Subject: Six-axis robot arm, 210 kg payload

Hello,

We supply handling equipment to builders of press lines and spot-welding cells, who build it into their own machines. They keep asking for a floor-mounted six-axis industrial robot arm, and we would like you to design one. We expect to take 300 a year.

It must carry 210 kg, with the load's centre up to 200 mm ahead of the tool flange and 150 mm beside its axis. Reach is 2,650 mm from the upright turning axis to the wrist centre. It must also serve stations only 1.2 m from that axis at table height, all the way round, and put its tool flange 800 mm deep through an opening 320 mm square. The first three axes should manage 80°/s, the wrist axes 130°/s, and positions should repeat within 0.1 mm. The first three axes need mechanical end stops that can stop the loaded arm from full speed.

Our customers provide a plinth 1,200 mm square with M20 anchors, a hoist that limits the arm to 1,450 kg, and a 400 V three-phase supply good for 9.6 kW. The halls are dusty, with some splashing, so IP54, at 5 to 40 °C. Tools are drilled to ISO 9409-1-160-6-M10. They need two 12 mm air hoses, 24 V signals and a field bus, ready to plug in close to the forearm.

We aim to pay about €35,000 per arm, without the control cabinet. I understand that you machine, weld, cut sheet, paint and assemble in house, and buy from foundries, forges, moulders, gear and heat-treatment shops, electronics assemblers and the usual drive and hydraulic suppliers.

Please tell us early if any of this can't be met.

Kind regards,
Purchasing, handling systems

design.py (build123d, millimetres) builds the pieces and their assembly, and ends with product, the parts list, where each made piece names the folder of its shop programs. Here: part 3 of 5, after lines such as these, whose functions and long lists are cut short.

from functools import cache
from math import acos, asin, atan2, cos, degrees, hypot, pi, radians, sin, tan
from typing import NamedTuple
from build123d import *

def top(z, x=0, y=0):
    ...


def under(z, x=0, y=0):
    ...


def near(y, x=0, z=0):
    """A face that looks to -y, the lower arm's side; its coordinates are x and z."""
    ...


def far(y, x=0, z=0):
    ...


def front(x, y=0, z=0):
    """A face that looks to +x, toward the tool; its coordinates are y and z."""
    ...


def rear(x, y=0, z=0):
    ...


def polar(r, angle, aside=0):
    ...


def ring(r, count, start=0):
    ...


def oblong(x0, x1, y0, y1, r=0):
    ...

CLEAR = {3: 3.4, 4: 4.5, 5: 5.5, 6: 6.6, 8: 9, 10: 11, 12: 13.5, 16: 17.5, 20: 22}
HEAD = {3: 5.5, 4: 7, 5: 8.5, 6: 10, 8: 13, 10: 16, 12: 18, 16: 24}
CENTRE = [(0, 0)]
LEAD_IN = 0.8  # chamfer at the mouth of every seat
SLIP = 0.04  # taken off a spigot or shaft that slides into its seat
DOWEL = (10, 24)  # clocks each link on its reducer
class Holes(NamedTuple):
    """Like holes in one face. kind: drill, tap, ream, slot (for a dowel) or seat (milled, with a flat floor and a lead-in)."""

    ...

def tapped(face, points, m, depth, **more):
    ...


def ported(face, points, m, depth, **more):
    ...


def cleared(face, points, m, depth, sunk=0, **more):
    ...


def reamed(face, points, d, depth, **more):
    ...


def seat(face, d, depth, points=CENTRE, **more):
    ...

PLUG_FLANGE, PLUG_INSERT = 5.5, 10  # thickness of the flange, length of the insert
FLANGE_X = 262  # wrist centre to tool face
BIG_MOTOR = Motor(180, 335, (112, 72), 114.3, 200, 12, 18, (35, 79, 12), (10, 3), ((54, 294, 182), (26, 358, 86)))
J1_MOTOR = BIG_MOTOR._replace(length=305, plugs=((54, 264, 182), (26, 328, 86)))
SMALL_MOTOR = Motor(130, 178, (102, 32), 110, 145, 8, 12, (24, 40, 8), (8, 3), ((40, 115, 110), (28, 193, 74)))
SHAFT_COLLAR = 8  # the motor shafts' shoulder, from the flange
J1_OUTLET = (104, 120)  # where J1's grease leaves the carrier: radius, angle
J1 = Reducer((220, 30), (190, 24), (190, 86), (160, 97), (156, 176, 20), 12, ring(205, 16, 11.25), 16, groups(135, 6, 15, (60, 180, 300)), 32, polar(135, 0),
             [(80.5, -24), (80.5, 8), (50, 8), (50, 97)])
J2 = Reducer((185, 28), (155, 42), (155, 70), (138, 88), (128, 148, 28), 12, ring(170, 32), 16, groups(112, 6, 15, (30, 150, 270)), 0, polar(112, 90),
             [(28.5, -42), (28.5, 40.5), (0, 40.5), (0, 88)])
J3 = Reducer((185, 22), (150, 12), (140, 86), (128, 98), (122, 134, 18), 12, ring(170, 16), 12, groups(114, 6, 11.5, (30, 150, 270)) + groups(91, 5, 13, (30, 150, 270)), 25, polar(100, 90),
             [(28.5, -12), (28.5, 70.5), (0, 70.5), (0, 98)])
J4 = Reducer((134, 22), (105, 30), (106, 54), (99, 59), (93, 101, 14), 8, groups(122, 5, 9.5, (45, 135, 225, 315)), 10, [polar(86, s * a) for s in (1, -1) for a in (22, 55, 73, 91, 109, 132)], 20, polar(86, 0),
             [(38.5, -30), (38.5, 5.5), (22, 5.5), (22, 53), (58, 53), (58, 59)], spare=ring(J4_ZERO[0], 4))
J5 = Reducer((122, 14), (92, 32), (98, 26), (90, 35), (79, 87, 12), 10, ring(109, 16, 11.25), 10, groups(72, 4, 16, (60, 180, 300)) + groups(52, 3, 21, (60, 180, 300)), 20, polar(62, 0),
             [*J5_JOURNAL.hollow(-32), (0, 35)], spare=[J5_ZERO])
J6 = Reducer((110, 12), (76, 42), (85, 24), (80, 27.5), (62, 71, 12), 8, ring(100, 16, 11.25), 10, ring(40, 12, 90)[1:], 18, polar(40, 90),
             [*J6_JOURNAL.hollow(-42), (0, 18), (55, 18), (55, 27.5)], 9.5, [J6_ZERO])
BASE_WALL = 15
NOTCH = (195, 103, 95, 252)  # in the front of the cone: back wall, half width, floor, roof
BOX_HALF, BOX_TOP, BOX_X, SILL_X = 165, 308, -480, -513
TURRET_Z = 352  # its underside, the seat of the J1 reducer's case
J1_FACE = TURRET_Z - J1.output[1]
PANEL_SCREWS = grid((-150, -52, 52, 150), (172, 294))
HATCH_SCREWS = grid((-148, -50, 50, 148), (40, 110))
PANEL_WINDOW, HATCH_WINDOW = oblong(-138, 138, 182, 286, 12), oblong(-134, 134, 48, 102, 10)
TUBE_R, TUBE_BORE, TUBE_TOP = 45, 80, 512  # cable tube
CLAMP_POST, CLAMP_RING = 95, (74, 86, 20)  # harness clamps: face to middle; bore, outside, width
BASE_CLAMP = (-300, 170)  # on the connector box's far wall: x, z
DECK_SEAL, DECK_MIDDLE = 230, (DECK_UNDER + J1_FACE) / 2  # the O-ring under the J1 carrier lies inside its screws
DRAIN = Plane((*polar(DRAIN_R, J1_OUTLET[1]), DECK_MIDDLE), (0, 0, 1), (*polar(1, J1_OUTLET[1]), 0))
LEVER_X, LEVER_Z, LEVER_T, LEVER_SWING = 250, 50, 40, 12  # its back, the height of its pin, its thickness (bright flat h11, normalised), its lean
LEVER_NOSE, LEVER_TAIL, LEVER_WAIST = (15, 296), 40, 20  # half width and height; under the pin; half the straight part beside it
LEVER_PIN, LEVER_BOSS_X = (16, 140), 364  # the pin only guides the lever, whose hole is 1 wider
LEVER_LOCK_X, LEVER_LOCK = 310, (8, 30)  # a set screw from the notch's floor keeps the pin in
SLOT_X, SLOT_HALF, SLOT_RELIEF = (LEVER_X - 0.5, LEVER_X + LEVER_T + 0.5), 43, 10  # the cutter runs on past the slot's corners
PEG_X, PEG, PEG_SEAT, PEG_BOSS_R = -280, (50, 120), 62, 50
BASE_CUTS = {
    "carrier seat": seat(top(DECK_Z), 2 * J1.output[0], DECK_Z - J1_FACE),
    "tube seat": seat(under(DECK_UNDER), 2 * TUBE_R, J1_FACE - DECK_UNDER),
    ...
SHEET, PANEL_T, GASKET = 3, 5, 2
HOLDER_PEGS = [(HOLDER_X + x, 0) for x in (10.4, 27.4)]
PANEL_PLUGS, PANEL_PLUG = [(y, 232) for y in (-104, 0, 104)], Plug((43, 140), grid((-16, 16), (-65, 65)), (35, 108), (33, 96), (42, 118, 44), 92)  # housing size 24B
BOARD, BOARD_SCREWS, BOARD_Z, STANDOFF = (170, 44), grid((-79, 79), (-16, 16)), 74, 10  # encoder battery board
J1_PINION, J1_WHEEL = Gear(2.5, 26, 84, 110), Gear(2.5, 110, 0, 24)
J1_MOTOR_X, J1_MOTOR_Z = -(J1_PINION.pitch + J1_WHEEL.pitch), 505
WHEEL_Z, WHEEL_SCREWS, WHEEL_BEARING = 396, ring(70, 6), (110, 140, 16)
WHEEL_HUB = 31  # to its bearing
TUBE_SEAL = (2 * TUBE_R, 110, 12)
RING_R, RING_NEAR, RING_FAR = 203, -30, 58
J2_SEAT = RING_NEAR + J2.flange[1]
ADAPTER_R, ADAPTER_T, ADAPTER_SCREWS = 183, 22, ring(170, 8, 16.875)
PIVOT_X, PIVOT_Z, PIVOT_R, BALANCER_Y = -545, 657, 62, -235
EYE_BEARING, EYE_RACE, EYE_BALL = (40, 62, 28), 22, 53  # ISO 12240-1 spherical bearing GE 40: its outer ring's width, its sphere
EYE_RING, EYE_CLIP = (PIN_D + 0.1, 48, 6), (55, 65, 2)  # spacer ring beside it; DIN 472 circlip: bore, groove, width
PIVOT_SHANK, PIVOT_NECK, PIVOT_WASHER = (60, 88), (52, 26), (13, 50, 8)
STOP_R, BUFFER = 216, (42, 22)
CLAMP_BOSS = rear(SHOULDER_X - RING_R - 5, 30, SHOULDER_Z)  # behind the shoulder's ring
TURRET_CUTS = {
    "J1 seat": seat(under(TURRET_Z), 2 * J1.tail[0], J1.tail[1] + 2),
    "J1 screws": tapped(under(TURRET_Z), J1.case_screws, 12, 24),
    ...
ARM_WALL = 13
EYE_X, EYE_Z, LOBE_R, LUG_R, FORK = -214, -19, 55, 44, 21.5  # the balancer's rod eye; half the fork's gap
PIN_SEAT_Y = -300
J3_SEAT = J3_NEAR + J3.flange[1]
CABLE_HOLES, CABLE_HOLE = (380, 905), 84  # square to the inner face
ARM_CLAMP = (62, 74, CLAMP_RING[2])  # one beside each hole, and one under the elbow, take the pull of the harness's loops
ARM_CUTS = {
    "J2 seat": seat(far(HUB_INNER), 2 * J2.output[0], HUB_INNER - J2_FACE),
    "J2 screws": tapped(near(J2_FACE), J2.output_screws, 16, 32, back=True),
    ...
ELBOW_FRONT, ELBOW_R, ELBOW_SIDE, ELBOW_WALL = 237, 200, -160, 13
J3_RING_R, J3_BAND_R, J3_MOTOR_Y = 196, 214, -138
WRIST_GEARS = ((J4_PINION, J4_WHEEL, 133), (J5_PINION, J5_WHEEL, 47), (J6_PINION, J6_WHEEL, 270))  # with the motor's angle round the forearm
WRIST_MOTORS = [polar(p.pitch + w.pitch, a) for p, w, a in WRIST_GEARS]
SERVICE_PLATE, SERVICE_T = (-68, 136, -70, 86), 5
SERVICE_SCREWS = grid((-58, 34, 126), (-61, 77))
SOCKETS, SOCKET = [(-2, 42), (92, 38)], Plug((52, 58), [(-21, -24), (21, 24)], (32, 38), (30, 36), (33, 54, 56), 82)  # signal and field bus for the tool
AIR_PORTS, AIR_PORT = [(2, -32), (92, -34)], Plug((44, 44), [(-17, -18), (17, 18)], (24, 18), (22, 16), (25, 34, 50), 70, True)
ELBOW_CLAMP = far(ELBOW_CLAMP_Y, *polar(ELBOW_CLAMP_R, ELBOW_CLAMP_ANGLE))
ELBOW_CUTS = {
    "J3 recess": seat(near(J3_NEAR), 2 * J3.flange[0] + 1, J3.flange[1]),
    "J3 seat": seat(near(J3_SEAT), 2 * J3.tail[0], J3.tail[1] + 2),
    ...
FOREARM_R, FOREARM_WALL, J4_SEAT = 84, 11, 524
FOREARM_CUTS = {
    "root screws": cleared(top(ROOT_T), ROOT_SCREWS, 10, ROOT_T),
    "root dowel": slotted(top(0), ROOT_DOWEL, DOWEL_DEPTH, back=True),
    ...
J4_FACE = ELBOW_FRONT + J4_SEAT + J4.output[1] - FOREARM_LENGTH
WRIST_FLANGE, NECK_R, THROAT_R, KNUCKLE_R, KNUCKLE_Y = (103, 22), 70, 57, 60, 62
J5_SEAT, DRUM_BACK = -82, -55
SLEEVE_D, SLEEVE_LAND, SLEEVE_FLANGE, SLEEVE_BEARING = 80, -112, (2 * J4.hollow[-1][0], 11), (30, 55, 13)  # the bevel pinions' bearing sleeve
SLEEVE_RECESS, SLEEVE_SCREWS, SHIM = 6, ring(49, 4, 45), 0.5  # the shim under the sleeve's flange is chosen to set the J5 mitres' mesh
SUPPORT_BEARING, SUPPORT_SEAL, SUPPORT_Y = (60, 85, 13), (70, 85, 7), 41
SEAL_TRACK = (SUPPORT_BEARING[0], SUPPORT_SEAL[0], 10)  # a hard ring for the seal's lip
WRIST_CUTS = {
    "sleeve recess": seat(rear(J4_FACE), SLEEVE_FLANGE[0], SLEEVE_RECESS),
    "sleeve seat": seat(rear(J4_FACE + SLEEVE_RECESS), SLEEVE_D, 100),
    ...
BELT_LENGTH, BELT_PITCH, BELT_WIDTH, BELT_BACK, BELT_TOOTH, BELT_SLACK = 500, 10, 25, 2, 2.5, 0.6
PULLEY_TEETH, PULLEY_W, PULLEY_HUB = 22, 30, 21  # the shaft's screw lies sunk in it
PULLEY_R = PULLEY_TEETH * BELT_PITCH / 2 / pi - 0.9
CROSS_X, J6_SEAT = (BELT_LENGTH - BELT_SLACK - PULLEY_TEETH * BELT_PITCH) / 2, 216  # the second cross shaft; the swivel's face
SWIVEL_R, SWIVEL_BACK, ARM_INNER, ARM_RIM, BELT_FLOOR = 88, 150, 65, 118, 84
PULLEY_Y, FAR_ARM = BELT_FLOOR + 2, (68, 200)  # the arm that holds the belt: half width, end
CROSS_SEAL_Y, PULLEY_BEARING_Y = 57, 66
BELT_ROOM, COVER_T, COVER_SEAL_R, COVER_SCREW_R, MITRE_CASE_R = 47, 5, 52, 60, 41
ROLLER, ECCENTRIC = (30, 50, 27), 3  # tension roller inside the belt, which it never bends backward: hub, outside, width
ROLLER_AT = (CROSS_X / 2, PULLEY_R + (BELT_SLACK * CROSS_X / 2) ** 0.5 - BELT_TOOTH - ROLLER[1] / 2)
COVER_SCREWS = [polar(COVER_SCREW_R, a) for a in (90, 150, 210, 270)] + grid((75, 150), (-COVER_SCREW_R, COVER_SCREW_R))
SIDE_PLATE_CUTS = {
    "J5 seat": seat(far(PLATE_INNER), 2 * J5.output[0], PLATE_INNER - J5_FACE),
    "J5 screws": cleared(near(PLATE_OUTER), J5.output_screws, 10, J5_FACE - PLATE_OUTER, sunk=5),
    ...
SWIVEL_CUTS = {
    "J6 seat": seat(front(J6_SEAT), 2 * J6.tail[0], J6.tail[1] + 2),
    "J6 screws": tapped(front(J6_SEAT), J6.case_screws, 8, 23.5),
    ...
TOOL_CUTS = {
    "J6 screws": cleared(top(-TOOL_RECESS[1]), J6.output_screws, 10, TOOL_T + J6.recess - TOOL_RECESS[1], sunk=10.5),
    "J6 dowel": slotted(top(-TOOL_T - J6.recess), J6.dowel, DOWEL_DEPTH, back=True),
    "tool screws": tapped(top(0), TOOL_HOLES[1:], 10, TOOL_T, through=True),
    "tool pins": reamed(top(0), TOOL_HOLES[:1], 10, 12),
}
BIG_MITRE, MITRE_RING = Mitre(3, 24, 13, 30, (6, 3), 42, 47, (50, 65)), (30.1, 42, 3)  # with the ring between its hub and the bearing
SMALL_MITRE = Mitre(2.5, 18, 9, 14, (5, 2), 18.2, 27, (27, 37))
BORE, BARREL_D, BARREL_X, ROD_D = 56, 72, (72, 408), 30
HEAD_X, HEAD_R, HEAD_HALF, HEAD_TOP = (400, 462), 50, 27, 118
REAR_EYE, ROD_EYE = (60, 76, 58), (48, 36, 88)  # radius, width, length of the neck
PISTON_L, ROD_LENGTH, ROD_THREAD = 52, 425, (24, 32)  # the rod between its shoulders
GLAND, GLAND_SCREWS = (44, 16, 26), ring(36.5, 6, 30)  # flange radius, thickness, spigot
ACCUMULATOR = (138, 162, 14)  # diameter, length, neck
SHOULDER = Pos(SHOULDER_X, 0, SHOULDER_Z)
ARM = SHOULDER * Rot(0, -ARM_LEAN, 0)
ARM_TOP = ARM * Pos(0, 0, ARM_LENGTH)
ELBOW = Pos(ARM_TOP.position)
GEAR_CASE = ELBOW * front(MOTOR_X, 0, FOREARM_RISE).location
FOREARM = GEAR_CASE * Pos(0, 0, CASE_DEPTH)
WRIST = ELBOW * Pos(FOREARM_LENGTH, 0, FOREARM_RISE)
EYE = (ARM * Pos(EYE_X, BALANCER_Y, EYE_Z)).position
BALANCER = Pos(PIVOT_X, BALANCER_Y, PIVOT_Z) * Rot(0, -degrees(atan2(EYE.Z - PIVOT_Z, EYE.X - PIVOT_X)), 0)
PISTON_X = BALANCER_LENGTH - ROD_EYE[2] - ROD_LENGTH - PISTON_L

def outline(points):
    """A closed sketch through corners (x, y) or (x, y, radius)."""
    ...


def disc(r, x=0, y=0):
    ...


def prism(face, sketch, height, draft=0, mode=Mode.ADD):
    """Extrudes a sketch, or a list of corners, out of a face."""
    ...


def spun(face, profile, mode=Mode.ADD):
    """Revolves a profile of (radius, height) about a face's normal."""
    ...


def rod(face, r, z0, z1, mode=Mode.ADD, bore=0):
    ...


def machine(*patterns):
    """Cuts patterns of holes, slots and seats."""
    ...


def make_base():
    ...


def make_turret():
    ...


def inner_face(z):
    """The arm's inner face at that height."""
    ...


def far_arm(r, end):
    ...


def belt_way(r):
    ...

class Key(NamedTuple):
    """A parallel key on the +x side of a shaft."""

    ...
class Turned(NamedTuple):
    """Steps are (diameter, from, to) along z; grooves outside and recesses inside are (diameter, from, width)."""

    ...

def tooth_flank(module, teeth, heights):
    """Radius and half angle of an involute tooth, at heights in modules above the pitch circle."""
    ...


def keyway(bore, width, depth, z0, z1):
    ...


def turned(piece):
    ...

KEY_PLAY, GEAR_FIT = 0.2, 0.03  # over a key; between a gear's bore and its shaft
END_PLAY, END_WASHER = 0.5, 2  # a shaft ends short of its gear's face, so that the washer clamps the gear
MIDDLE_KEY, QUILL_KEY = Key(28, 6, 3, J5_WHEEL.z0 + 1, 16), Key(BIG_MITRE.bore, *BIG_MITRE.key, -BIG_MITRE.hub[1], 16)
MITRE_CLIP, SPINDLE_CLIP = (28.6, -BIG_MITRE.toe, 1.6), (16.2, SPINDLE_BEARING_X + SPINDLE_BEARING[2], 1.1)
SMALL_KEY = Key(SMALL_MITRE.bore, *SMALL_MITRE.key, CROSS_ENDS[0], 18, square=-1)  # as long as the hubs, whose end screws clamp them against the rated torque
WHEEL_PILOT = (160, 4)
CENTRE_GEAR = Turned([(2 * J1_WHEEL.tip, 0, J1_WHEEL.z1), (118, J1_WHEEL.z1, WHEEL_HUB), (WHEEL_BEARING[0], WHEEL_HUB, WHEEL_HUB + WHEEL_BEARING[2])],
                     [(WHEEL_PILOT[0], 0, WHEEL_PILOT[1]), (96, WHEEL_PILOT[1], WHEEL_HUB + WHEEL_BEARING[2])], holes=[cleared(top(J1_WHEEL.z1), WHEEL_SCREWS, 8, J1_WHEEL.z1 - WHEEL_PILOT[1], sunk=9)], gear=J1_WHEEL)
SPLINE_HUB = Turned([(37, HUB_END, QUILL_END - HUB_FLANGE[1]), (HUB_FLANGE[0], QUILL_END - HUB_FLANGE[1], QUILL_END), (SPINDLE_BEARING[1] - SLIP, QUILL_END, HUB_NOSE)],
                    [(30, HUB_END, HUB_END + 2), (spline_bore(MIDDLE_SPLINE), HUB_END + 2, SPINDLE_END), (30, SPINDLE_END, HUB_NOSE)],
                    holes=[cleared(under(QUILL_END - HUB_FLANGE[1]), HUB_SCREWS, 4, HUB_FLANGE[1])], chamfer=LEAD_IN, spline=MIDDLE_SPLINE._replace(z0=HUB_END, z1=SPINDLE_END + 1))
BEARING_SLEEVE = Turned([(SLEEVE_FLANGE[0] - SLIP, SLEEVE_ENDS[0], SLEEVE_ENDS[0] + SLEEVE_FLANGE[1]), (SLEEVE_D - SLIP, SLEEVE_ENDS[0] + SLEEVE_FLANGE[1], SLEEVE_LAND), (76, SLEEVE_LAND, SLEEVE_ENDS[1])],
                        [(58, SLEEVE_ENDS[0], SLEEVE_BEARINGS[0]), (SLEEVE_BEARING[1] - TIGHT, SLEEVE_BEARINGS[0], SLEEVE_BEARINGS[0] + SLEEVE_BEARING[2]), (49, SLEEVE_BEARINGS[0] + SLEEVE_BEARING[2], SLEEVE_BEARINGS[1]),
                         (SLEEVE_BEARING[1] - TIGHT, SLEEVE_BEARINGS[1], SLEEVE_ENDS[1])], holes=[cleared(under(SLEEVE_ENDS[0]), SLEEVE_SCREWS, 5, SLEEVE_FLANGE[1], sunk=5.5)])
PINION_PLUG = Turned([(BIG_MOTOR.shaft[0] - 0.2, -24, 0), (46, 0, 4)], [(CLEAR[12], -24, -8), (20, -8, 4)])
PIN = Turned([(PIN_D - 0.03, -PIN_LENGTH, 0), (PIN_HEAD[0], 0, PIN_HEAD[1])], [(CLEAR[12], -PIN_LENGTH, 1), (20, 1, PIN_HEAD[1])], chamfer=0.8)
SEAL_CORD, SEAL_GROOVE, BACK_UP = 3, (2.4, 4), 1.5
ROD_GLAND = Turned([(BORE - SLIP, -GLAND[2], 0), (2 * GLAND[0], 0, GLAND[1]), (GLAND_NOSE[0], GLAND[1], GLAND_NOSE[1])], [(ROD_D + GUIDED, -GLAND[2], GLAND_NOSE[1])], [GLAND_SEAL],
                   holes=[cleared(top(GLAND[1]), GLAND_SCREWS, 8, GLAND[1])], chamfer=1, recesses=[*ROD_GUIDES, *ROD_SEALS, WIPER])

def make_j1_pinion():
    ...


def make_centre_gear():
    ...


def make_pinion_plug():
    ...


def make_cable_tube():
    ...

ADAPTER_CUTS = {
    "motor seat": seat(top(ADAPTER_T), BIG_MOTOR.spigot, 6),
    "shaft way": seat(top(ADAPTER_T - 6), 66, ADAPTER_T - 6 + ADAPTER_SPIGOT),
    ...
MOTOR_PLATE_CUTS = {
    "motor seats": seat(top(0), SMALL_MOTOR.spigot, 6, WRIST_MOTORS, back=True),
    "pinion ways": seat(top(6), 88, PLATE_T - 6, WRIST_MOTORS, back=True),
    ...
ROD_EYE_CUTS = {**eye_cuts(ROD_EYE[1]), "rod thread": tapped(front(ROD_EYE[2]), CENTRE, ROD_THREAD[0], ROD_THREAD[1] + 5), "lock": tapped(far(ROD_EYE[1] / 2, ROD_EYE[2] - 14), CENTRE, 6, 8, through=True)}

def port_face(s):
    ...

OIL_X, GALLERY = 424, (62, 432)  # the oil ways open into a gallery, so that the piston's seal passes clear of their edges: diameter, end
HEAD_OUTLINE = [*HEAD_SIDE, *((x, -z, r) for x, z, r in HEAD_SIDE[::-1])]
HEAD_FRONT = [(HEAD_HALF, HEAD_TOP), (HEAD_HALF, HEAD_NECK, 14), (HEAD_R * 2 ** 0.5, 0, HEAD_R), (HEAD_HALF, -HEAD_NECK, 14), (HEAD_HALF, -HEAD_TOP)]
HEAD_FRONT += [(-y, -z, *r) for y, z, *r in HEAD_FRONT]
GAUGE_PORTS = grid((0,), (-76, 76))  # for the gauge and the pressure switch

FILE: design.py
HEAD_CUTS = {
    "barrel seat": seat(rear(HEAD_X[0]), BARREL_D + 0.1, BARREL_X[1] - HEAD_X[0]),
    "gallery": seat(rear(BARREL_X[1]), GALLERY[0], GALLERY[1] - BARREL_X[1]),
    "bore": seat(front(HEAD_X[1]), BORE, HEAD_X[1] - GALLERY[1]),
    "gland screws": tapped(front(HEAD_X[1]), GLAND_SCREWS, 8, 17),
    **{f"oil way {s}": Holes(top(s * HEAD_TOP, OIL_X), CENTRE, "drill", 10.5, HEAD_TOP - 20, back=s < 0) for s in (1, -1)},
    **{f"plug {s}": ported(top(s * HEAD_TOP, OIL_X), CENTRE, 12, 13, back=s < 0) for s in (1, -1)},
    **{f"port {s}": ported(port_face(s), CENTRE, 22, 16) for s in (1, -1)},
    "gauge way": Holes(far(HEAD_HALF, OIL_X), GAUGE_PORTS, "drill", 10.5, HEAD_HALF),
    "gauge": ported(far(HEAD_HALF, OIL_X), GAUGE_PORTS, 12, 13),
}


def make_cylinder_head():
    with BuildPart() as head:
        prism(near(HEAD_R + 1), HEAD_OUTLINE, 2 * HEAD_R + 2)
        prism(front(HEAD_X[1]), HEAD_FRONT, -80, mode=Mode.INTERSECT)
        machine(*HEAD_CUTS.values())
    return head.part


# ---------------------------------------------------------------- sheet pieces and the board: their face is z = 0, y is up
class Sheet(NamedTuple):
    corners: list
    thickness: float
    holes: list
    windows: list = ()


def centred(size, r, x=0, y=0):
    return oblong(x - size[0] / 2, x + size[0] / 2, y - size[1] / 2, y + size[1] / 2, r)


def round_outline(d):
    return centred((d, d), d / 2)


def plug_screws(plug, places):
    return [(x + u, y + v) for x, y in places for u, v in plug.screws]


def flat(sheet):
    with BuildPart() as part:
        prism(top(0), sheet.corners, sheet.thickness)
        for window in sheet.windows:
            prism(top(0), window, sheet.thickness, mode=Mode.SUBTRACT)
        machine(*sheet.holes)
    return part.part


STANDOFFS = [(x, y + BOARD_Z) for x, y in BOARD_SCREWS]
PANEL = Sheet(oblong(-161, 161, 160, 310, 6), PANEL_T, [cleared(top(PANEL_T), PANEL_SCREWS, 6, PANEL_T), tapped(top(PANEL_T), plug_screws(PANEL_PLUG, PANEL_PLUGS), 4, PANEL_T, through=True)],
              [centred(PANEL_PLUG.window, 3, *p) for p in PANEL_PLUGS])
HATCH = Sheet(oblong(-160, 160, 32, 118, 6), SHEET, [cleared(top(SHEET), HATCH_SCREWS, 6, SHEET), reamed(top(SHEET), STANDOFFS, 4.2, SHEET, through=True)])
SERVICE = Sheet(oblong(*SERVICE_PLATE, 10), SERVICE_T, [cleared(top(SERVICE_T), SERVICE_SCREWS, 6, SERVICE_T), tapped(top(SERVICE_T), plug_screws(SOCKET, SOCKETS) + plug_screws(AIR_PORT, AIR_PORTS), 4, SERVICE_T, through=True)],
                [centred(SOCKET.window, 3, *p) for p in SOCKETS] + [centred(AIR_PORT.window, 3, *p) for p in AIR_PORTS])
PANEL_GASKET = Sheet(PANEL.corners, GASKET, [cleared(top(GASKET), PANEL_SCREWS, 6, GASKET)], [PANEL_WINDOW])
HATCH_GASKET = Sheet(HATCH.corners, GASKET, [cleared(top(GASKET), HATCH_SCREWS, 6, GASKET)], [HATCH_WINDOW])
SLEEVE_SHIM = Sheet(round_outline(SLEEVE_FLANGE[0] - 1), SHIM, [cleared(top(SHIM), SLEEVE_SCREWS, 5, SHIM)], [round_outline(SLEEVE_D + 1)])
LEAN = radians(LEVER_SWING)
LEVER_NECK = SLOT_HALF * sin(LEAN) + (NOTCH[2] - LEVER_Z) * cos(LEAN)  # where it leaves the slot
LEVER_SIDE = [*(((SLOT_HALF - abs(z) * sin(LEAN)) / cos(LEAN), z, r) for z, r in ((-LEVER_TAIL, 5), (-LEVER_WAIST, 0), (LEVER_WAIST, 0), (LEVER_NECK, 0))), (*LEVER_NOSE, 14)]
STOP_LEVER = Sheet([*LEVER_SIDE, *((-y, z, r) for y, z, r in LEVER_SIDE[::-1])], LEVER_T, [Holes(top(LEVER_T), CENTRE, "drill", LEVER_PIN[0] + 1, LEVER_T, True)])
BELT_COVER = Sheet(far_arm(FAR_ARM[0] - 1, FAR_ARM[1] - 1), COVER_T, [cleared(top(COVER_T), COVER_SCREWS, 5, COVER_T)])
BATTERY_BOARD = Sheet(oblong(-BOARD[0] / 2, BOARD[0] / 2, -BOARD[1] / 2, BOARD[1] / 2, 2), 1.6, [Holes(top(1.6), points, "drill", 3.2, 1.6, True) for points in (BOARD_SCREWS, HOLDER_PEGS)])


def make_connector_panel():
    return flat(PANEL)


def make_battery_hatch():
    return flat(HATCH)


def make_panel_gasket():
    return flat(PANEL_GASKET)


def make_hatch_gasket():
    return flat(HATCH_GASKET)


def make_sleeve_shim():
    return flat(SLEEVE_SHIM)


def make_stop_lever():
    return flat(STOP_LEVER)


def make_service_plate():
    return flat(SERVICE)


def make_belt_cover():
    return flat(BELT_COVER)


def make_battery_board():
    return flat(BATTERY_BOARD)


# ---------------------------------------------------------------- bought units
def hexagon(across):
    return ring(across / 3 ** 0.5, 6)


def seal_groove(bore):
    """A face groove under z = 0 for an O-ring."""
    return oblong(bore / 2 - 0.6, bore / 2 + SEAL_GROOVE[1] - 0.4, -SEAL_GROOVE[0], 0)


MOTOR_SEAL = 120


def motor_flange(motor):
    return cleared(under(-motor.flange), motor.screws, motor.screw, motor.flange)


def motor_rooms(motor):
    """Radius, from and to of the rotor and of the brake."""
    return (0.26 * motor.frame, -0.68 * motor.length, -28), (0.34 * motor.frame, 10 - motor.length, -0.74 * motor.length)

def make_motor_stator(motor):
    half, (rotor, brake), (plug_d, plug_z, plug_top) = motor.frame / 2, motor_rooms(motor), motor.plugs[0]
    flute = HEAD[motor.screw] / 2 + 1.5
    with BuildPart() as stator:
        prism(top(0), oblong(-half, half, -half, half, 12), -motor.flange)
        prism(top(-motor.flange), oblong(6 - half, half - 6, 6 - half, half - 6, 24), -14)
        with BuildPart() as stack:
            prism(top(-motor.flange - 14), oblong(2 - half, half - 2, 2 - half, half - 2, 6), motor.flange + 14 - motor.length)
        for a in (45, 135, 225, 315):  # flutes for the key
            prism(top(-motor.flange), [(*polar(motor.circle / 2 - flute, a, s * flute), flute) for s in (1, -1)] + [polar(motor.frame, a, s * flute) for s in (-1, 1)], -motor.length, mode=Mode.SUBTRACT)
        spun(top(0), [(0, 0), (motor.spigot / 2 - SLIP / 2, 0), (motor.spigot / 2 - SLIP / 2, 3.2), (motor.spigot / 2 - LEAD_IN, 4), (0, 4)])
        spun(far(0, 0, -plug_z), [(0, half - 3), (plug_d / 2, half - 3), (plug_d / 2, plug_top, 2), (0, plug_top)])
        spun(top(0), seal_groove(MOTOR_SEAL), Mode.SUBTRACT)
        rod(top(0), motor.shaft[0] / 2 + 4.05, -motor.length, 4, Mode.SUBTRACT)
        rod(top(0), rotor[0] + 0.5, rotor[1] - 0.5, rotor[2] + 0.5, Mode.SUBTRACT)
        rod(top(0), *brake, Mode.SUBTRACT)
        machine(motor_flange(motor))
    return stator.part


def shaft_end(motor):
    return tapped(top(motor.shaft[1]), CENTRE, motor.shaft[2], 30)


def make_motor_rotor(motor):
    d, length, _ = motor.shaft
    with BuildPart() as rotor:
        rod(top(0), d / 2 + 4, -motor.length - 8, SHAFT_COLLAR)
        rod(top(0), *motor_rooms(motor)[0])
        spun(top(0), [(0, 0), (d / 2 - GEAR_FIT / 2, 0), (d / 2 - GEAR_FIT / 2, length - 1), (d / 2 - 1, length), (0, length)])
        key = Key(d, *motor.key, SHAFT_COLLAR + 3, length - SHAFT_COLLAR - 6)
        prism(key.face, key.shape, key.sunk + key.over)
        machine(shaft_end(motor))
    return rotor.part


def make_motor_brake(motor):
    with BuildPart() as brake:
        rod(top(0), *motor_rooms(motor)[1], bore=motor.shaft[0] / 2 + 4.2)
    return brake.part


def make_motor_encoder(motor):
    (d, length), (plug_d, plug_z, plug_top) = motor.cap, motor.plugs[1]
    with BuildPart() as encoder:
        if motor.frame == BIG_MOTOR.frame:
            prism(top(-motor.length), oblong(-d / 2, d / 2, -d / 2, d / 2, 8), -length)
        else:
            spun(top(-motor.length), [(0, 0), (d / 2, 0), (d / 2, -length, 6), (0, -length)])
        spun(far(0, 0, -plug_z), [(0, d / 2 - 6), (plug_d / 2, d / 2 - 6), (plug_d / 2, plug_top, 2), (0, plug_top)])
        rod(top(-motor.length), motor.shaft[0] / 2 + 4.2, -9, 0, Mode.SUBTRACT)
    return encoder.part


def case_holes(unit):
    return cleared(top(unit.flange[1]), unit.case_screws, unit.case_m, unit.flange[1])


def output_holes(unit):
    if unit.thread:
        return tapped(top(unit.output[1] - unit.recess), unit.output_screws, unit.output_m, unit.thread)
    return cleared(top(-unit.tail[1]), unit.output_screws, unit.output_m, unit.tail[1] + unit.output[1], sunk=unit.output_m + 1, back=True)


LIP = 5  # width of a reducer's output seal


def main_bearings(unit):
    """Where the pair begins along z."""
    return (-unit.tail[1], unit.nose[1] - LIP - unit.race[2])


def make_reducer_case(unit):
    (flange, thick), (tail, back), (nose, end), (inner, outer, width) = unit.flange, unit.tail, unit.nose, unit.race
    first, second = main_bearings(unit)
    tail -= SLIP / 2
    with BuildPart() as case:
        spun(top(0), [(outer, -back), (tail - 1, -back), (tail, 1 - back), (tail, 0), (flange, 0), (flange, thick, 1.5), (nose, thick), (nose, end, 1), (outer, end),
                      (outer, second), (inner + 2, second), (inner + 2, first + width), (outer, first + width)])
        spun(under(0), seal_groove(2 * unit.tail[0] + 4), Mode.SUBTRACT)
        machine(case_holes(unit), *([cleared(top(unit.flange[1]), unit.spare, 8, unit.flange[1])] if unit.spare else []))
    return case.part


def make_reducer_carrier(unit):
    (r, face), core, step = unit.output, unit.race[0], unit.nose[1] + 0.5
    r -= SLIP / 2
    with BuildPart() as carrier:
        spun(top(0), [(core, -unit.tail[1]), (core, step), (r, step), (r, face - LEAD_IN), (r - LEAD_IN, face), *unit.hollow[::-1]])
        machine(output_holes(unit), reamed(top(face - unit.recess), [unit.dowel], DOWEL[0], 13))
        if unit is J1:  # the grease's way down past the discs and main bearings
            rod(top(0, *polar(J1_OUTLET[0], -J1_OUTLET[1])), 5, -unit.tail[1], face, Mode.SUBTRACT)
    return carrier.part


def make_main_bearing(unit):
    with BuildPart() as bearing:
        spun(top(0), oblong(unit.race[0] + 0.05, unit.race[1], 0, unit.race[2], 1))
    return bearing.part


def make_lip_seal(bore, outside, width):
    with BuildPart() as seal:
        spun(top(0), [(bore / 2, 0), (outside / 2, 0), (outside / 2, width), (outside / 2 - 1.5, width), (outside / 2 - 1.5, 1.5), (bore / 2 + 2, 1.5), (bore / 2 + 2, width - 1), (bore / 2 - 0.7, width - 1), (bore / 2, width - 2.5)])
    return seal.part


J1_INPUT_TOP = TURRET_Z - WHEEL_Z - WHEEL_PILOT[1]
J1_INPUT_HOLES = tapped(under(J1_INPUT_TOP), WHEEL_SCREWS, 8, 18)
J2_INPUT, J3_INPUT = (J2_SEAT - RING_FAR - ADAPTER_T + SHAFT_COLLAR, 40), (J3_SEAT - J3_MOTOR_Y + SHAFT_COLLAR, 70)
J6_INPUT_END = CROSS_X + SMALL_MITRE.toe + END_PLAY - J6_SEAT
J6_INPUT_HOLE = tapped(under(J6_INPUT_END), CENTRE, 5, 13)
J5_INPUT_CLIP = (MITRE_CLIP[0], J5_SEAT + BIG_MITRE.toe - MITRE_CLIP[2], MITRE_CLIP[2])
J5_INPUT_KEY, J6_INPUT_KEY = QUILL_KEY._replace(z0=J5_SEAT + BIG_MITRE.back), SMALL_KEY._replace(z0=J6_INPUT_END)


def make_j1_input():
    with BuildPart() as sleeve:
        rod(top(0), WHEEL_PILOT[0] / 2 - SLIP / 2, J1_INPUT_TOP, J1.hollow[1][1] - 0.5, bore=48)
        machine(J1_INPUT_HOLES)
    return sleeve.part


def input_screw(z1):
    return cleared(top(z1), CENTRE, BIG_MOTOR.shaft[2], 100, sunk=13)


def make_socket_input(r, z0, z1, bore, key, depth):
    """An input gear whose keyed socket takes a shaft; a screw draws it onto a motor's."""
    with BuildPart() as gear:
        rod(top(0), r, z0, z1)
        machine(seat(under(z0), bore, depth), *([input_screw(z1)] if z1 > z0 + depth else []))
        keyway(bore, key[0], key[1] + KEY_PLAY, z0, z0 + depth)
    return gear.part


def make_stub_input(journal, mitre, key, apex, end):
    """An input shaft between its two bearings, whose keyed stub takes a mitre gear."""
    (bore, outside, width), (first, second), shoulder = journal.bearing, journal.places, apex + mitre.hub[1]
    with BuildPart() as gear:
        rod(top(0), bore / 2, shoulder, second + width)
        rod(top(0), bore / 2 + 0.14 * (outside - bore), first + width, second)
        rod(top(0), mitre.bore / 2, end, shoulder)
        prism(key.face, key.shape, key.sunk + 1, mode=Mode.SUBTRACT)
        if mitre is BIG_MITRE:
            rod(top(J5_INPUT_CLIP[1]), mitre.bore, 0, J5_INPUT_CLIP[2], Mode.SUBTRACT, J5_INPUT_CLIP[0] / 2)
        else:
            machine(J6_INPUT_HOLE)
    return gear.part


def make_mitre(mitre):
    """Teeth from the back cone's involute, tapering to the apex at the origin."""
    m, cone, root2 = mitre.module, mitre.module * mitre.teeth / 2 ** 0.5, 2 ** 0.5
    toe = 1 - mitre.width / cone

    def on_cone(height, scale=1):
        return ((cone + height) / root2 * scale, (cone - height) / root2 * scale)

    flank = [(on_cone(r - cone), a * r / on_cone(r - cone)[0] - degrees(0.05 / cone)) for r, a in tooth_flank(m, mitre.teeth * root2, (-1.25, -0.7, -0.25, 0.15, 0.55, 0.95))]
    section = [(r / z, 360 * k / mitre.teeth + s * a) for k in range(mitre.teeth) for s in (-1, 1) for (r, z), a in flank[::-s]]
    with BuildPart() as gear:
        loft([top(z) * outline([polar(r * z, a) for r, a in section]) for z in (0.4 * cone, mitre.hub[1] + 1)], ruled=True)
        (toe_r, toe_z), (heel_r, heel_z) = on_cone(-1.6 * m, toe), on_cone(-1.6 * m)
        spun(top(0), [(0, mitre.toe), (toe_r - 3, mitre.toe), (toe_r, toe_z), on_cone(1.3 * m, toe), on_cone(1.3 * m), (heel_r, heel_z), (heel_r - 2, mitre.back),
                      (mitre.hub[0] / 2, mitre.back), (mitre.hub[0] / 2, mitre.hub[1]), (0, mitre.hub[1])], Mode.INTERSECT)
        rod(top(0), mitre.bore / 2 + GEAR_FIT / 2, 0, mitre.hub[1], Mode.SUBTRACT)
        keyway(mitre.bore, mitre.key[0], mitre.key[1] + KEY_PLAY, 0, mitre.hub[1])
    return gear.part


def make_pulley():
    with BuildPart() as pulley:
        prism(top(1.5), [polar(PULLEY_R - dip, 360 * (k + share) / PULLEY_TEETH) for k in range(PULLEY_TEETH) for dip, share in ((0, -0.12), (0, 0.12), (2.4, 0.24), (2.4, 0.76))], PULLEY_W - 3)
        for z in (0, PULLEY_W - 1.5):
            rod(top(z), PULLEY_R + 3.5, 0, 1.5)
        rod(top(0), 15, PULLEY_HUB, PULLEY_W, Mode.SUBTRACT)
        rod(top(0), SMALL_MITRE.bore / 2 + GEAR_FIT / 2, 0, PULLEY_W, Mode.SUBTRACT)
        keyway(SMALL_MITRE.bore, SMALL_MITRE.key[0], SMALL_MITRE.key[1] + KEY_PLAY, 0, PULLEY_W)
    return pulley.part


def make_belt():
    """Round both pulleys, and lifted between them by the roller. The teeth that lie in the pulleys are left out"""
    (x, y), lifted = ROLLER_AT, ROLLER[1] / 2 + BELT_TOOTH
    slope = atan2(y, x) - asin((PULLEY_R - lifted) / hypot(x, y))
    tooth = [(-3.6, 0.5), (-2.5, -BELT_TOOTH), (2.5, -BELT_TOOTH), (3.6, 0.5)]
    with BuildPart() as belt:
        for back, mode in ((BELT_BACK, Mode.ADD), (0, Mode.SUBTRACT)):
            r = PULLEY_R + back
            shoulder = r * tan(pi / 4 - slope / 2)
            prism(top(0), [*belt_way(r)[:2], (CROSS_X + r, shoulder, r), (x, y + (lifted + back) / cos(slope), lifted + back), (-r, shoulder, r)], BELT_WIDTH, mode=mode)
        for k in range(-5, 6):
            way = (k > 0) - (k < 0)
            prism(top(0, x + k * BELT_PITCH, -PULLEY_R).rotated((0, 0, 180)), tooth, BELT_WIDTH)
            u, v = polar(k * BELT_PITCH - way * lifted * slope, -way * degrees(slope), lifted)
            prism(top(0, x + u, y + v).rotated((0, 0, -way * degrees(slope))), tooth, BELT_WIDTH)
    return belt.part


ROLLER_FOOT, ROLLER_GRIP = PULLEY_Y - BELT_FLOOR + (PULLEY_W - ROLLER[2]) / 2, 15


def make_roller_hub():
    """A key in the socket turns it about its screw, which then clamps it."""
    end = ROLLER_FOOT + ROLLER[2]
    with BuildPart() as hub:
        rod(top(0), 8, 0, ROLLER_FOOT)
        rod(top(ROLLER_FOOT, ECCENTRIC), ROLLER[0] / 2, 0, ROLLER[2])
        prism(top(end, 12.5), hexagon(5), -6, mode=Mode.SUBTRACT)
        machine(cleared(top(end), CENTRE, 6, end, sunk=end - ROLLER_GRIP))
    return hub.part


def make_cover_seal():
    with BuildPart() as seal:
        sweep(front(CROSS_X / 2, COVER_SEAL_R) * disc(SEAL_CORD / 2), outline(belt_way(COVER_SEAL_R)).outer_wire())
    return seal.part


def make_ring(bore, outside, width, z=0):
    with BuildPart() as part:
        rod(top(z), outside / 2, 0, width, bore=bore / 2)
    return part.part


def raceway(bore, outside, width, play=0):
    """The inner ring's outside, with the groove that holds the balls."""
    land, depth = bore / 2 + 0.16 * (outside - bore) + play, 0.05 * (outside - bore)
    return [(land, 0.3 * width), (land - depth, 0.4 * width), (land - depth, 0.6 * width), (land, 0.7 * width)]


def make_inner_ring(bore, outside, width):
    track = raceway(bore, outside, width)
    with BuildPart() as part:
        spun(top(0), [(bore / 2, 0), (track[0][0], 0), *track, (track[0][0], width), (bore / 2, width)])
    return part.part


def make_outer_ring(bore, outside, width):
    """With the balls, drawn as one ring, and their seals."""
    track = raceway(bore, outside, width, 0.05)
    with BuildPart() as part:
        rod(top(0), outside / 2, 0, width, bore=outside / 2 - 0.16 * (outside - bore))
        spun(top(0), [(outside / 2 - 0.1, 0.3), (track[0][0], 0.3), *track, (track[0][0], width - 0.3), (outside / 2 - 0.1, width - 0.3)])
    return part.part


def make_eye_ball():
    bore, outside, width = EYE_BEARING
    with BuildPart() as part:
        Sphere(EYE_BALL / 2 - 0.02)
        rod(top(0), outside / 2, -width / 2, width / 2, Mode.INTERSECT, bore / 2)
    return part.part


def make_eye_race():
    with BuildPart() as part:
        rod(top(0), EYE_BEARING[1] / 2, -EYE_RACE / 2, EYE_RACE / 2)
        Sphere(EYE_BALL / 2, mode=Mode.SUBTRACT)
    return part.part


def make_guide_ring(groove, track):
    return make_ring(*sorted((groove[0], track)), groove[2] - 0.2, 0.1)


def make_sliding_seal(groove, track):
    """It stands on its groove's floor, and its lip presses on the track."""
    floor, face, width = groove[0] / 2, track / 2, groove[2]
    way = 1 if face > floor else -1
    with BuildPart() as seal:
        spun(top(0), [(floor, 0.2), (face - way * 0.6, 0.2), (face + way * 0.5, 1.2), (face - way * 0.2, width - 0.2), (floor, width - 0.2)])
    return seal.part


def make_seal_track():
    bore, outside, width = SEAL_TRACK
    return turned(Turned([(outside, 0, width)], [(bore, 0, width)], chamfer=LEAD_IN))


def make_circlip(bore, outside, width):
    with BuildPart() as clip:
        rod(top(0), outside / 2, 0, width, bore=bore / 2)
        prism(top(0), oblong(-outside, 0, -1.5, 1.5), width, mode=Mode.SUBTRACT)
    return clip.part


def make_key(key):
    with BuildPart() as part:
        prism(top(0), key.shape, key.sunk + key.over)
    return part.part


def make_o_ring(bore):
    with BuildPart() as part:
        Torus((bore + SEAL_CORD) / 2, SEAL_CORD / 2)
    return part.part


@cache
def make_screw(m, length):
    r = HEAD[m] / 2
    with BuildPart() as screw:
        spun(top(0), [(0, -length), (m / 2 - 0.6, -length), (m / 2, 0.6 - length), (m / 2, 0), (r, 0), (r, 0.9 * m), (r - 0.1 * m, m), (0, m)])
        prism(top(m), hexagon({3: 2.5, 4: 3, 5: 4, 6: 5, 8: 6, 10: 8, 12: 10, 16: 14}[m]), -0.55 * m, mode=Mode.SUBTRACT)
    return screw.part


SUNK_HEAD, PINION_WASHER = 2.24, 5  # ISO 10642: the head's diameter over the thread's; thickness of the washer that sinks it


def make_sunk_screw(m, length):
    r = SUNK_HEAD * m / 2
    with BuildPart() as screw:
        spun(top(0), [(0, -length), (m / 2 - 0.8, -length), (m / 2, 0.8 - length), (m / 2, m / 2 - r), (r, 0), (0, 0)])
        prism(top(0), hexagon(0.625 * m), -0.375 * m, mode=Mode.SUBTRACT)
    return screw.part


def make_pinion_washer():
    """Its screw lies flush, since the J5 gear runs over the J6 pinion."""
    m = SMALL_MOTOR.shaft[2]
    with BuildPart() as washer:
        rod(top(0), 16, 0, PINION_WASHER)
        machine(Holes(top(PINION_WASHER), CENTRE, "drill", m + 0.4, PINION_WASHER, True, sink=SUNK_HEAD * m))
    return washer.part


def make_dowel(d, length):
    r = (d + 0.01) / 2  # m6
    with BuildPart() as dowel:
        spun(top(0), [(0, 0), (r - 1, 0), (r, 1), (r, length - 1), (r - 1, length), (0, length)])
    return dowel.part


STUD = 10  # thread length of plugs, buffers, clamps and the gauge


def make_plug(m=12):
    with BuildPart() as plug:
        spun(top(0), [(0, -STUD), (m / 2, -STUD), (m / 2, 0), (m / 2 + 2.5, 0), (m / 2 + 2.5, 4, 1), (0, 4)])
        prism(top(4), hexagon(m / 2), -7, mode=Mode.SUBTRACT)
    return plug.part


def make_breather():
    with BuildPart() as breather:
        rod(top(0), 3, -6, 0)
        prism(top(0), hexagon(10), 5)
        rod(top(0), 1.5, -6, 5, Mode.SUBTRACT)  # the sintered disc in this bore is left out
    return breather.part


SWITCH_LENGTH = 34


def make_pressure_switch():
    with BuildPart() as switch:
        spun(top(0), [(0, -STUD), (6, -STUD), (6, 0), (10, 0), (10, SWITCH_LENGTH, 2), (0, SWITCH_LENGTH)])
        prism(top(0), hexagon(22), 10)
    return switch.part


BOOT_GRIP, BOOT_HEIGHT = 10, 24


def make_tube_boot():
    """Stretched over the cable tube's rim; the sleeved harness turns in its lip."""
    r, lip = 0.95 * TUBE_R, CLAMP_RING[0] / 2
    with BuildPart() as boot:
        spun(top(0), [(r, -BOOT_GRIP), (r + 7, -BOOT_GRIP), (r + 7, 5, 3), (lip + 3, BOOT_HEIGHT), (lip, BOOT_HEIGHT), (lip + 2, 0), (r, 0)])
    return boot.part


def make_headless(m, length):
    with BuildPart() as screw:
        spun(top(0), [(0, -length), (m / 2 - 0.8, -length), (m / 2, 0.8 - length), (m / 2, 0), (0, 0)])
        prism(top(0), hexagon(m / 2), -m / 2, mode=Mode.SUBTRACT)
    return screw.part


def make_buffer():
    with BuildPart() as buffer:
        spun(top(0), [(0, -STUD), (4, -STUD), (4, 0), (BUFFER[0] / 2, 0), (BUFFER[0] / 2 - 1, BUFFER[1], 6), (0, BUFFER[1])])
    return buffer.part


def make_gauge():
    with BuildPart() as gauge:
        spun(top(0), [(0, -STUD), (6, -STUD), (6, 0), (8, 0), (8, 10), (20, 10, 2), (20, 30, 2), (0, 30)])
        prism(top(0), hexagon(17), 8)
    return gauge.part


def make_accumulator():
    d, length, neck = ACCUMULATOR
    with BuildPart() as vessel:
        spun(top(0), [(0, -13), (11, -13), (11, 0), (19, 0), (19, neck), (d / 2, neck + 14, 62), (d / 2, neck + length - 14, 62), (17, neck + length), (17, neck + length + 8, 3), (0, neck + length + 8)])
        prism(top(0), hexagon(41), neck - 2)
        spun(top(0), [(0, -13), (5, -13), (5, neck + 8), (d / 2 - 6, neck + 20, 54), (d / 2 - 6, neck + length - 20, 54), (0, neck + length - 6)], Mode.SUBTRACT)
    return vessel.part


def make_connector(plug):
    """A rectangular bulkhead connector or air coupling, with its cap and locking lever."""
    width, height, depth = plug.body
    with BuildPart() as part:
        prism(top(0), centred(plug.flange, 3), PLUG_FLANGE)
        prism(top(0), centred(plug.body, 3), depth)
        prism(top(0), centred(plug.insert, 3), -PLUG_INSERT)
        prism(top(depth - 12), centred((width + 1, height + 2), 3), 3)
        side, reach = width / 2 + 4.5, 0.31 * plug.flange[1]
        prism(top(12), oblong(-side, side, -reach, reach, 2), 8)
        prism(front(-side), oblong(-reach, reach, 12, plug.lever, 6), 3)
        prism(front(-side - 1), oblong(8 - reach, reach - 8, 24, plug.lever - 10, min(4, reach - 9)), 4.5, mode=Mode.SUBTRACT)
        if plug.air:
            rod(top(depth), 8, 0, 12, bore=5)
        machine(plug_holes(plug, CENTRE))
    return part.part


def plug_holes(plug, places):
    return cleared(top(PLUG_FLANGE), plug_screws(plug, places), 4, PLUG_FLANGE)


def make_harness_clamp(bore, outside, width):
    with BuildPart() as clamp:
        rod(top(0), 5, -STUD, 0)
        prism(top(0), hexagon(17), 10)
        rod(top(0), 7, 0, CLAMP_POST - bore / 2 - 2)
        rod(front(0, 0, CLAMP_POST), outside / 2, -width / 2, width / 2, bore=bore / 2)
    return clamp.part


def make_earth_lug():
    with BuildPart() as lug:
        prism(top(0), oblong(-6, 6, -6, 22, 5), 1)
        rod(far(10, 0, 3.5), 3, 0, 12)
        rod(top(0), CLEAR[6] / 2, 0, 1, Mode.SUBTRACT)
    return lug.part


def make_grommet():
    """A lip on each side of the arm's wall holds it; it is squeezed into its hole."""
    r, bore, wall = CABLE_HOLE / 2 + 0.5, ARM_CLAMP[0] / 2, ARM_WALL - 0.5
    with BuildPart() as grommet:
        spun(top(0), [(bore, -wall - 6, 3), (r - 2, -wall - 6), (r + 6, -wall - 2), (r + 6, -wall), (r, -wall), (r, 0), (r + 9, 0), (r + 9, 6, 3), (bore, 6, 3)])
    return grommet.part


# ---------------------------------------------------------------- where the units sit
def spin(place, angle):
    return place * Rot(0, 0, angle)


def along(place, z):
    return place * Pos(0, 0, z)


def meshed(pinion_gear, wheel_gear, angle, wheel_turned=0):
    """How far a pinion at that angle round its wheel is turned, to be in mesh."""
    return angle + 180 + 180 / pinion_gear.teeth + (angle - wheel_turned) * wheel_gear.teeth / pinion_gear.teeth


def seats(place, holes):
    """Where the screws' heads bear."""
    return [place * mouth.offset(-holes.sunk[1]).location for mouth in holes.mouths]


HERE = Location()
J1_AT = under(TURRET_Z).location
J2_CASE, J2_CARRIER = SHOULDER * near(J2_SEAT).location, ARM * near(J2_SEAT).location
J3_CASE, J3_CARRIER = ELBOW * near(J3_SEAT).location, ARM_TOP * near(J3_SEAT).location
J4_AT, J5_AT, J6_AT = along(FOREARM, J4_SEAT), WRIST * near(J5_SEAT).location, WRIST * front(J6_SEAT).location
ADAPTER = SHOULDER * far(RING_FAR).location
BIG_MOTORS = [spin(under(J1_MOTOR_Z, J1_MOTOR_X).location, 180), SHOULDER * near(RING_FAR + ADAPTER_T).location, spin(ELBOW * near(J3_MOTOR_Y).location, 90)]
BIG_ROTORS = [spin(under(J1_MOTOR_Z, J1_MOTOR_X).location, -meshed(J1_PINION, J1_WHEEL, 180)), BIG_MOTORS[1], spin(BIG_MOTORS[2], -90)]
SMALL_MOTORS = [spin(GEAR_CASE * Pos(*p), a) for p, a in zip(WRIST_MOTORS, (0, -90, -90))]
MIDDLE_TURN = 180  # the J5 shaft stands with its key the other way
SMALL_ROTORS = [spin(GEAR_CASE * Pos(*p), meshed(*gears, a)) for p, gears, a in zip(WRIST_MOTORS, WRIST_GEARS, (0, MIDDLE_TURN, 0))]
PINION_ENDS = [along(place, gears[0].z1) for place, gears in zip(SMALL_ROTORS, WRIST_GEARS)]
WHEEL_AT = Pos(0, 0, WHEEL_Z)
MIDDLE_AT = spin(GEAR_CASE, MIDDLE_TURN)
WRIST_AXIS = WRIST * front(0).location
QUILL_AT = spin(WRIST_AXIS, MIDDLE_TURN)
J5_MITRES = [spin(WRIST * rear(0).location, 180), spin(WRIST * near(0).location, 180 + 180 / BIG_MITRE.teeth)]
CROSS_AT = [spin(WRIST * far(0).location, 180 + 180 / SMALL_MITRE.teeth), WRIST * far(0, CROSS_X).location]
J6_MITRES = [WRIST * rear(0).location, *CROSS_AT, spin(WRIST * front(CROSS_X).location, 180 / SMALL_MITRE.teeth)]
J5_INPUT_AT, J6_INPUT_AT = along(J5_MITRES[1], -J5_SEAT), along(J6_MITRES[3], J6_SEAT - CROSS_X)
SHAFT_ENDS = [along(place, SMALL_MITRE.toe) * Rot(180, 0, 0) for place in J6_MITRES] + [along(place, PULLEY_Y + PULLEY_HUB) for place in CROSS_AT]
TOOL = WRIST * front(FLANGE_X).location
CYLINDER = BALANCER * front(0).location
ROD_AT, GLAND_AT = along(CYLINDER, PISTON_X + PISTON_L), along(CYLINDER, HEAD_X[1])
ROD_EYE_AT = BALANCER * Pos(PISTON_X + PISTON_L + ROD_LENGTH + ROD_EYE[2], 0, 0) * Rot(0, 180, 0)
PISTON_AT = along(CYLINDER, PISTON_X)
EYE_BEARINGS = [near(BALANCER_Y, PIVOT_X, PIVOT_Z).location, near(BALANCER_Y, EYE.X, EYE.Z).location]
EYE_RINGS = [along(EYE_BEARINGS[1], z) for z in (EYE_BEARING[2] / 2, -EYE_BEARING[2] / 2 - EYE_RING[2])]
PIN_AT, PIVOT_WASHER_AT = ARM * near(PIN_SEAT_Y, EYE_X, EYE_Z).location, along(EYE_BEARINGS[0], EYE_BEARING[2] / 2)
GAUGE_AT, SWITCH_AT = seats(BALANCER, HEAD_CUTS["gauge"])
LEVER_AT = spin(front(LEVER_X, 0, LEVER_Z).location, LEVER_SWING)
PANEL_AT, HATCH_AT = spin(rear(BOX_X - GASKET).location, 180), spin(rear(SILL_X - GASKET).location, 180)
BOARD_AT = HATCH_AT * Pos(0, BOARD_Z, SHEET - STANDOFF) * Rot(0, 180, 0)
SERVICE_AT, COVER_AT = ELBOW * front(ELBOW_FRONT).location, WRIST * far(ARM_RIM).location
SEAL_SUNK = SEAL_GROOVE[0] - SEAL_CORD / 2
EARTH_AT = seats(HERE, BASE_CUTS["earth"])[0]
CLAMP_LEAN = 35  # the upper clamp sends the harness out to the far side, clear of the J1 motor
CLAMPS = [near(BOX_HALF - BASE_WALL, *BASE_CLAMP).location, spin(CLAMP_BOSS.location, CLAMP_LEAN - 90)]
ARM_CLAMPS = [*(spin(seats(ARM, ARM_CUTS[f"clamp {k}"])[0], angle) for k, angle in enumerate((70, 145))), spin(ELBOW * ELBOW_CLAMP.location, -90)]
GROMMETS = [ARM * inner_face(z).location for z in CABLE_HOLES]
ROLLER_HUB, ROD_LOCK = seats(WRIST, SWIVEL_CUTS["roller screw"])[0], seats(ROD_EYE_AT, ROD_EYE_CUTS["lock"])[0]

SCREWS = {  # ISO 4762, grade 12.9, set with thread locker: size, length, and the places of the heads
    "J1 case screw": (12, 50, seats(J1_AT, case_holes(J1))),
    "J1 output screw": (16, 55, seats(HERE, BASE_CUTS["carrier screws"])),
    "Centre gear screw": (8, 25, seats(WHEEL_AT, CENTRE_GEAR.holes[0])),
    "J1 pinion screw": (12, 45, [along(BIG_ROTORS[0], J1_PINION.z1 + PINION_PLUG.inside[0][2])]),
    "Large motor screw": (12, 35, [s for place in BIG_MOTORS for s in seats(place, motor_flange(BIG_MOTOR))]),
    "J2 case screw": (12, 50, seats(J2_CASE, case_holes(J2))),
    "J2 output screw": (16, 140, seats(J2_CARRIER, output_holes(J2))),
    "J2 input screw": (12, 55, seats(J2_CASE, input_screw(J2_INPUT[1]))),
    "Adapter screw": (10, 25, seats(ADAPTER, ADAPTER_CUTS["turret screws"])),
    "J3 case screw": (12, 40, seats(J3_CASE, case_holes(J3))),
    "J3 output screw": (12, 70, seats(ARM, ARM_CUTS["J3 screws"])),
    "J3 input screw": (12, 100, seats(J3_CASE, input_screw(J3_INPUT[1]))),
    "Forearm screw": (10, 40, seats(FOREARM, FOREARM_CUTS["root screws"])),
    "J4 case screw": (8, 35, seats(J4_AT, case_holes(J4))),
    "J4 output screw": (10, 35, seats(WRIST, WRIST_CUTS["J4 screws"]._replace(face=front(J4_FACE + WRIST_FLANGE[1]), back=False))),
    "J5 case screw": (10, 30, seats(J5_AT, case_holes(J5))),
    "J5 output screw": (10, 30, seats(WRIST, SIDE_PLATE_CUTS["J5 screws"])),
    "Swivel screw": (12, 35, seats(WRIST, SIDE_PLATE_CUTS["swivel screws"])),
    "J6 case screw": (8, 30, seats(J6_AT, case_holes(J6))),
    "J6 output screw": (10, 25, seats(TOOL, TOOL_CUTS["J6 screws"])),
    "Belt cover screw": (5, 16, seats(COVER_AT, BELT_COVER.holes[0])),
    "Roller screw": (6, 25, [along(ROLLER_HUB, ROLLER_GRIP)]),
    "Sleeve screw": (5, 16, seats(WRIST_AXIS, BEARING_SLEEVE.holes[0])),
    "Hub screw": (4, 16, seats(QUILL_AT, SPLINE_HUB.holes[0])),

    "Earth screw": (6, 12, [along(EARTH_AT, 1)]),
    "Shaft end screw": (5, 12, [along(place, END_WASHER) for place in SHAFT_ENDS]),
    "Motor plate screw": (8, 30, seats(GEAR_CASE, MOTOR_PLATE_CUTS["case screws"])),
    "Wrist motor screw": (8, 25, [s for place in SMALL_MOTORS for s in seats(place, motor_flange(SMALL_MOTOR))]),
    "J4 pinion screw": (8, 80, [along(PINION_ENDS[0], PINION_WASHER)]),
    "J5 pinion screw": (8, 50, [along(PINION_ENDS[1], PINION_WASHER)]),
    "J6 pinion screw": (8, 25, [along(PINION_ENDS[2], PINION_WASHER)]),
    "Gland screw": (8, 30, seats(GLAND_AT, ROD_GLAND.holes[0])),
    "Pin screw": (12, 130, [along(PIN_AT, PIN.inside[0][2])]),
    "Pivot screw": (12, 30, [along(PIVOT_WASHER_AT, PIVOT_WASHER[2])]),
    "Panel screw": (6, 16, seats(PANEL_AT, PANEL.holes[0]) + seats(HATCH_AT, HATCH.holes[0])),
    "Connector screw": (4, 10, seats(along(PANEL_AT, PANEL_T), plug_holes(PANEL_PLUG, PANEL_PLUGS))),
    "Board screw": (3, 6, seats(BOARD_AT, BATTERY_BOARD.holes[0])),
    "Service plate screw": (6, 12, seats(SERVICE_AT, SERVICE.holes[0])),
    "Socket screw": (4, 10, seats(along(SERVICE_AT, SERVICE_T), plug_holes(SOCKET, SOCKETS)) + seats(along(SERVICE_AT, SERVICE_T), plug_holes(AIR_PORT, AIR_PORTS))),
}
SUNK_SCREWS = [f"J{n} pinion screw" for n in (4, 5, 6)]  # these are ISO 10642
DOWELS = [*seats(HERE, BASE_CUTS["carrier dowel"]), *seats(ARM, ARM_CUTS["J2 dowel"]), *seats(ARM, ARM_CUTS["J3 dowel"]), *seats(ELBOW, ELBOW_CUTS["forearm dowel"]), *seats(ELBOW, ELBOW_CUTS["plate dowels"]),
          *seats(WRIST, WRIST_CUTS["J4 dowel"]), *seats(WRIST, SIDE_PLATE_CUTS["J5 dowel"]), *seats(WRIST, SIDE_PLATE_CUTS["swivel dowel"]), *seats(TOOL, TOOL_CUTS["J6 dowel"])]
GREASE_PLUGS = [*seats(HERE, TURRET_CUTS["filler"]), *seats(ADAPTER, ADAPTER_CUTS["filler"]), *seats(ELBOW, ELBOW_CUTS["filler"])]
FLUSH_PLUGS = [along(seats(place, holes)[0], -1) for place, holes in (*((ELBOW, ELBOW_CUTS[f"J3 {k}"]) for k in ("filler", "drain")),
                                                                      *((WRIST, cuts[k]) for cuts in (WRIST_CUTS, SWIVEL_CUTS) for k in ("filler", "drain")))]
BUFFERS = [s for place, cuts in ((HERE, TURRET_CUTS), (ELBOW, ELBOW_CUTS)) for k in (0, 1) for s in seats(place, cuts[f"buffer {k}"])]
SUPPORT_AT = WRIST * far(SUPPORT_Y).location
CROSS_BEARINGS, PULLEY_BEARINGS = ([along(place, y) for place in CROSS_AT] for y in (SUPPORT_Y, PULLEY_BEARING_Y))


def at(places, piece):
    return [place * piece for place in places]


def screws(name):
    m, length, places = SCREWS[name]
    return at(places, (make_sunk_screw if name in SUNK_SCREWS else make_screw)(m, length))


def reducer_bearings(unit, place):
    return at([along(place, z) for z in main_bearings(unit)], make_main_bearing(unit))


def reducer_seal(unit, place):
    return along(place, unit.nose[1]) * Rot(180, 0, 0) * make_lip_seal(2 * unit.race[0], 2 * unit.race[1], LIP)


def journal_rings(journal, place, make):
    return at([along(place, z) for z in journal.places], make(*journal.bearing))


def seat_ring(unit, place):
    return along(place, SEAL_SUNK) * make_o_ring(2 * unit.tail[0] + 4)


def keyed(place, keys):
    return at([place * key.face.location for key in keys], make_key(keys[0]))


def shaft_clip(groove):
    return make_circlip(groove[0], 1.12 * groove[0] + 3, groove[2])


if __name__ == "__main__":
    assembly = Compound(children=[
        HERE * make_base(),  # Base-1
        HERE * make_cable_tube(),  # Cable tube-1
        Pos(0, 0, TUBE_TOP) * make_tube_boot(),  # Tube boot-1
        Pos(0, 0, J1_FACE - SEAL_SUNK) * make_o_ring(DECK_SEAL),  # Deck O-ring-1
        DRAIN.location * make_plug(16),  # Drain plug-1
        rear(LEVER_BOSS_X - 1, 0, LEVER_Z).location * make_dowel(*LEVER_PIN),  # Stop pin-1
        Pos(LEVER_LOCK_X, 0, LEVER_Z + LEVER_PIN[0] / 2 + LEVER_LOCK[1]) * make_headless(*LEVER_LOCK),  # Stop lock screw-1
        LEVER_AT * make_stop_lever(),  # Stop lever-1
        Pos(PEG_X, 0, TURRET_Z + PEG_SEAT - PEG[1]) * make_dowel(*PEG),  # Stop peg-1
        along(PANEL_AT, -GASKET) * make_panel_gasket(),  # Panel gasket-1
        along(HATCH_AT, -GASKET) * make_hatch_gasket(),  # Hatch gasket-1
        PANEL_AT * make_connector_panel(),  # Connector panel-1
        *at([spin(PANEL_AT * Pos(*p, PANEL_T), 180) for p in PANEL_PLUGS], make_connector(PANEL_PLUG)),  # Base connector
        EARTH_AT * make_earth_lug(),  # Earth lug-1
        *at(CLAMPS, make_harness_clamp(*CLAMP_RING)),  # Harness clamp
        HATCH_AT * make_battery_hatch(),  # Battery hatch-1
        *at([HATCH_AT * under(SHEET, *p).location for p in STANDOFFS], make_ring(3, 4.2, STANDOFF)),  # Standoff
        BOARD_AT * make_battery_board(),  # Battery board-1
        J1_AT * make_reducer_case(J1),  # J1 reducer case-1
        J1_AT * make_reducer_carrier(J1),  # J1 reducer carrier-1
        J1_AT * make_j1_input(),  # J1 reducer input-1
        *reducer_bearings(J1, J1_AT),  # J1 main bearing
        reducer_seal(J1, J1_AT),  # J1 output seal-1
        seat_ring(J1, J1_AT),  # J1 O-ring-1
        WHEEL_AT * make_centre_gear(),  # Centre gear-1
        along(WHEEL_AT, WHEEL_HUB) * make_inner_ring(*WHEEL_BEARING),  # Centre bearing inner-1
        along(WHEEL_AT, WHEEL_HUB) * make_outer_ring(*WHEEL_BEARING),  # Centre bearing outer-1
        TURRET_CUTS["seal seat"].face.location * Rot(180, 0, 0) * make_lip_seal(*TUBE_SEAL),  # Tube seal-1
        HERE * make_turret(),  # Turret-1
        BIG_MOTORS[0] * make_motor_stator(J1_MOTOR),  # J1 motor stator-1
        BIG_ROTORS[0] * make_motor_rotor(J1_MOTOR),  # J1 motor rotor-1
        BIG_MOTORS[0] * make_motor_brake(J1_MOTOR),  # J1 motor brake-1
        BIG_MOTORS[0] * make_motor_encoder(J1_MOTOR),  # J1 motor encoder-1
        *at(BIG_MOTORS[1:], make_motor_stator(BIG_MOTOR)),  # Large motor stator
        *at(BIG_ROTORS[1:], make_motor_rotor(BIG_MOTOR)),  # Large motor rotor
        *at(BIG_MOTORS[1:], make_motor_brake(BIG_MOTOR)),  # Large motor brake
        *at(BIG_MOTORS[1:], make_motor_encoder(BIG_MOTOR)),  # Large motor encoder
        BIG_ROTORS[0] * make_j1_pinion(),  # J1 pinion-1
        along(BIG_ROTORS[0], J1_PINION.z1) * make_pinion_plug(),  # Pinion plug-1
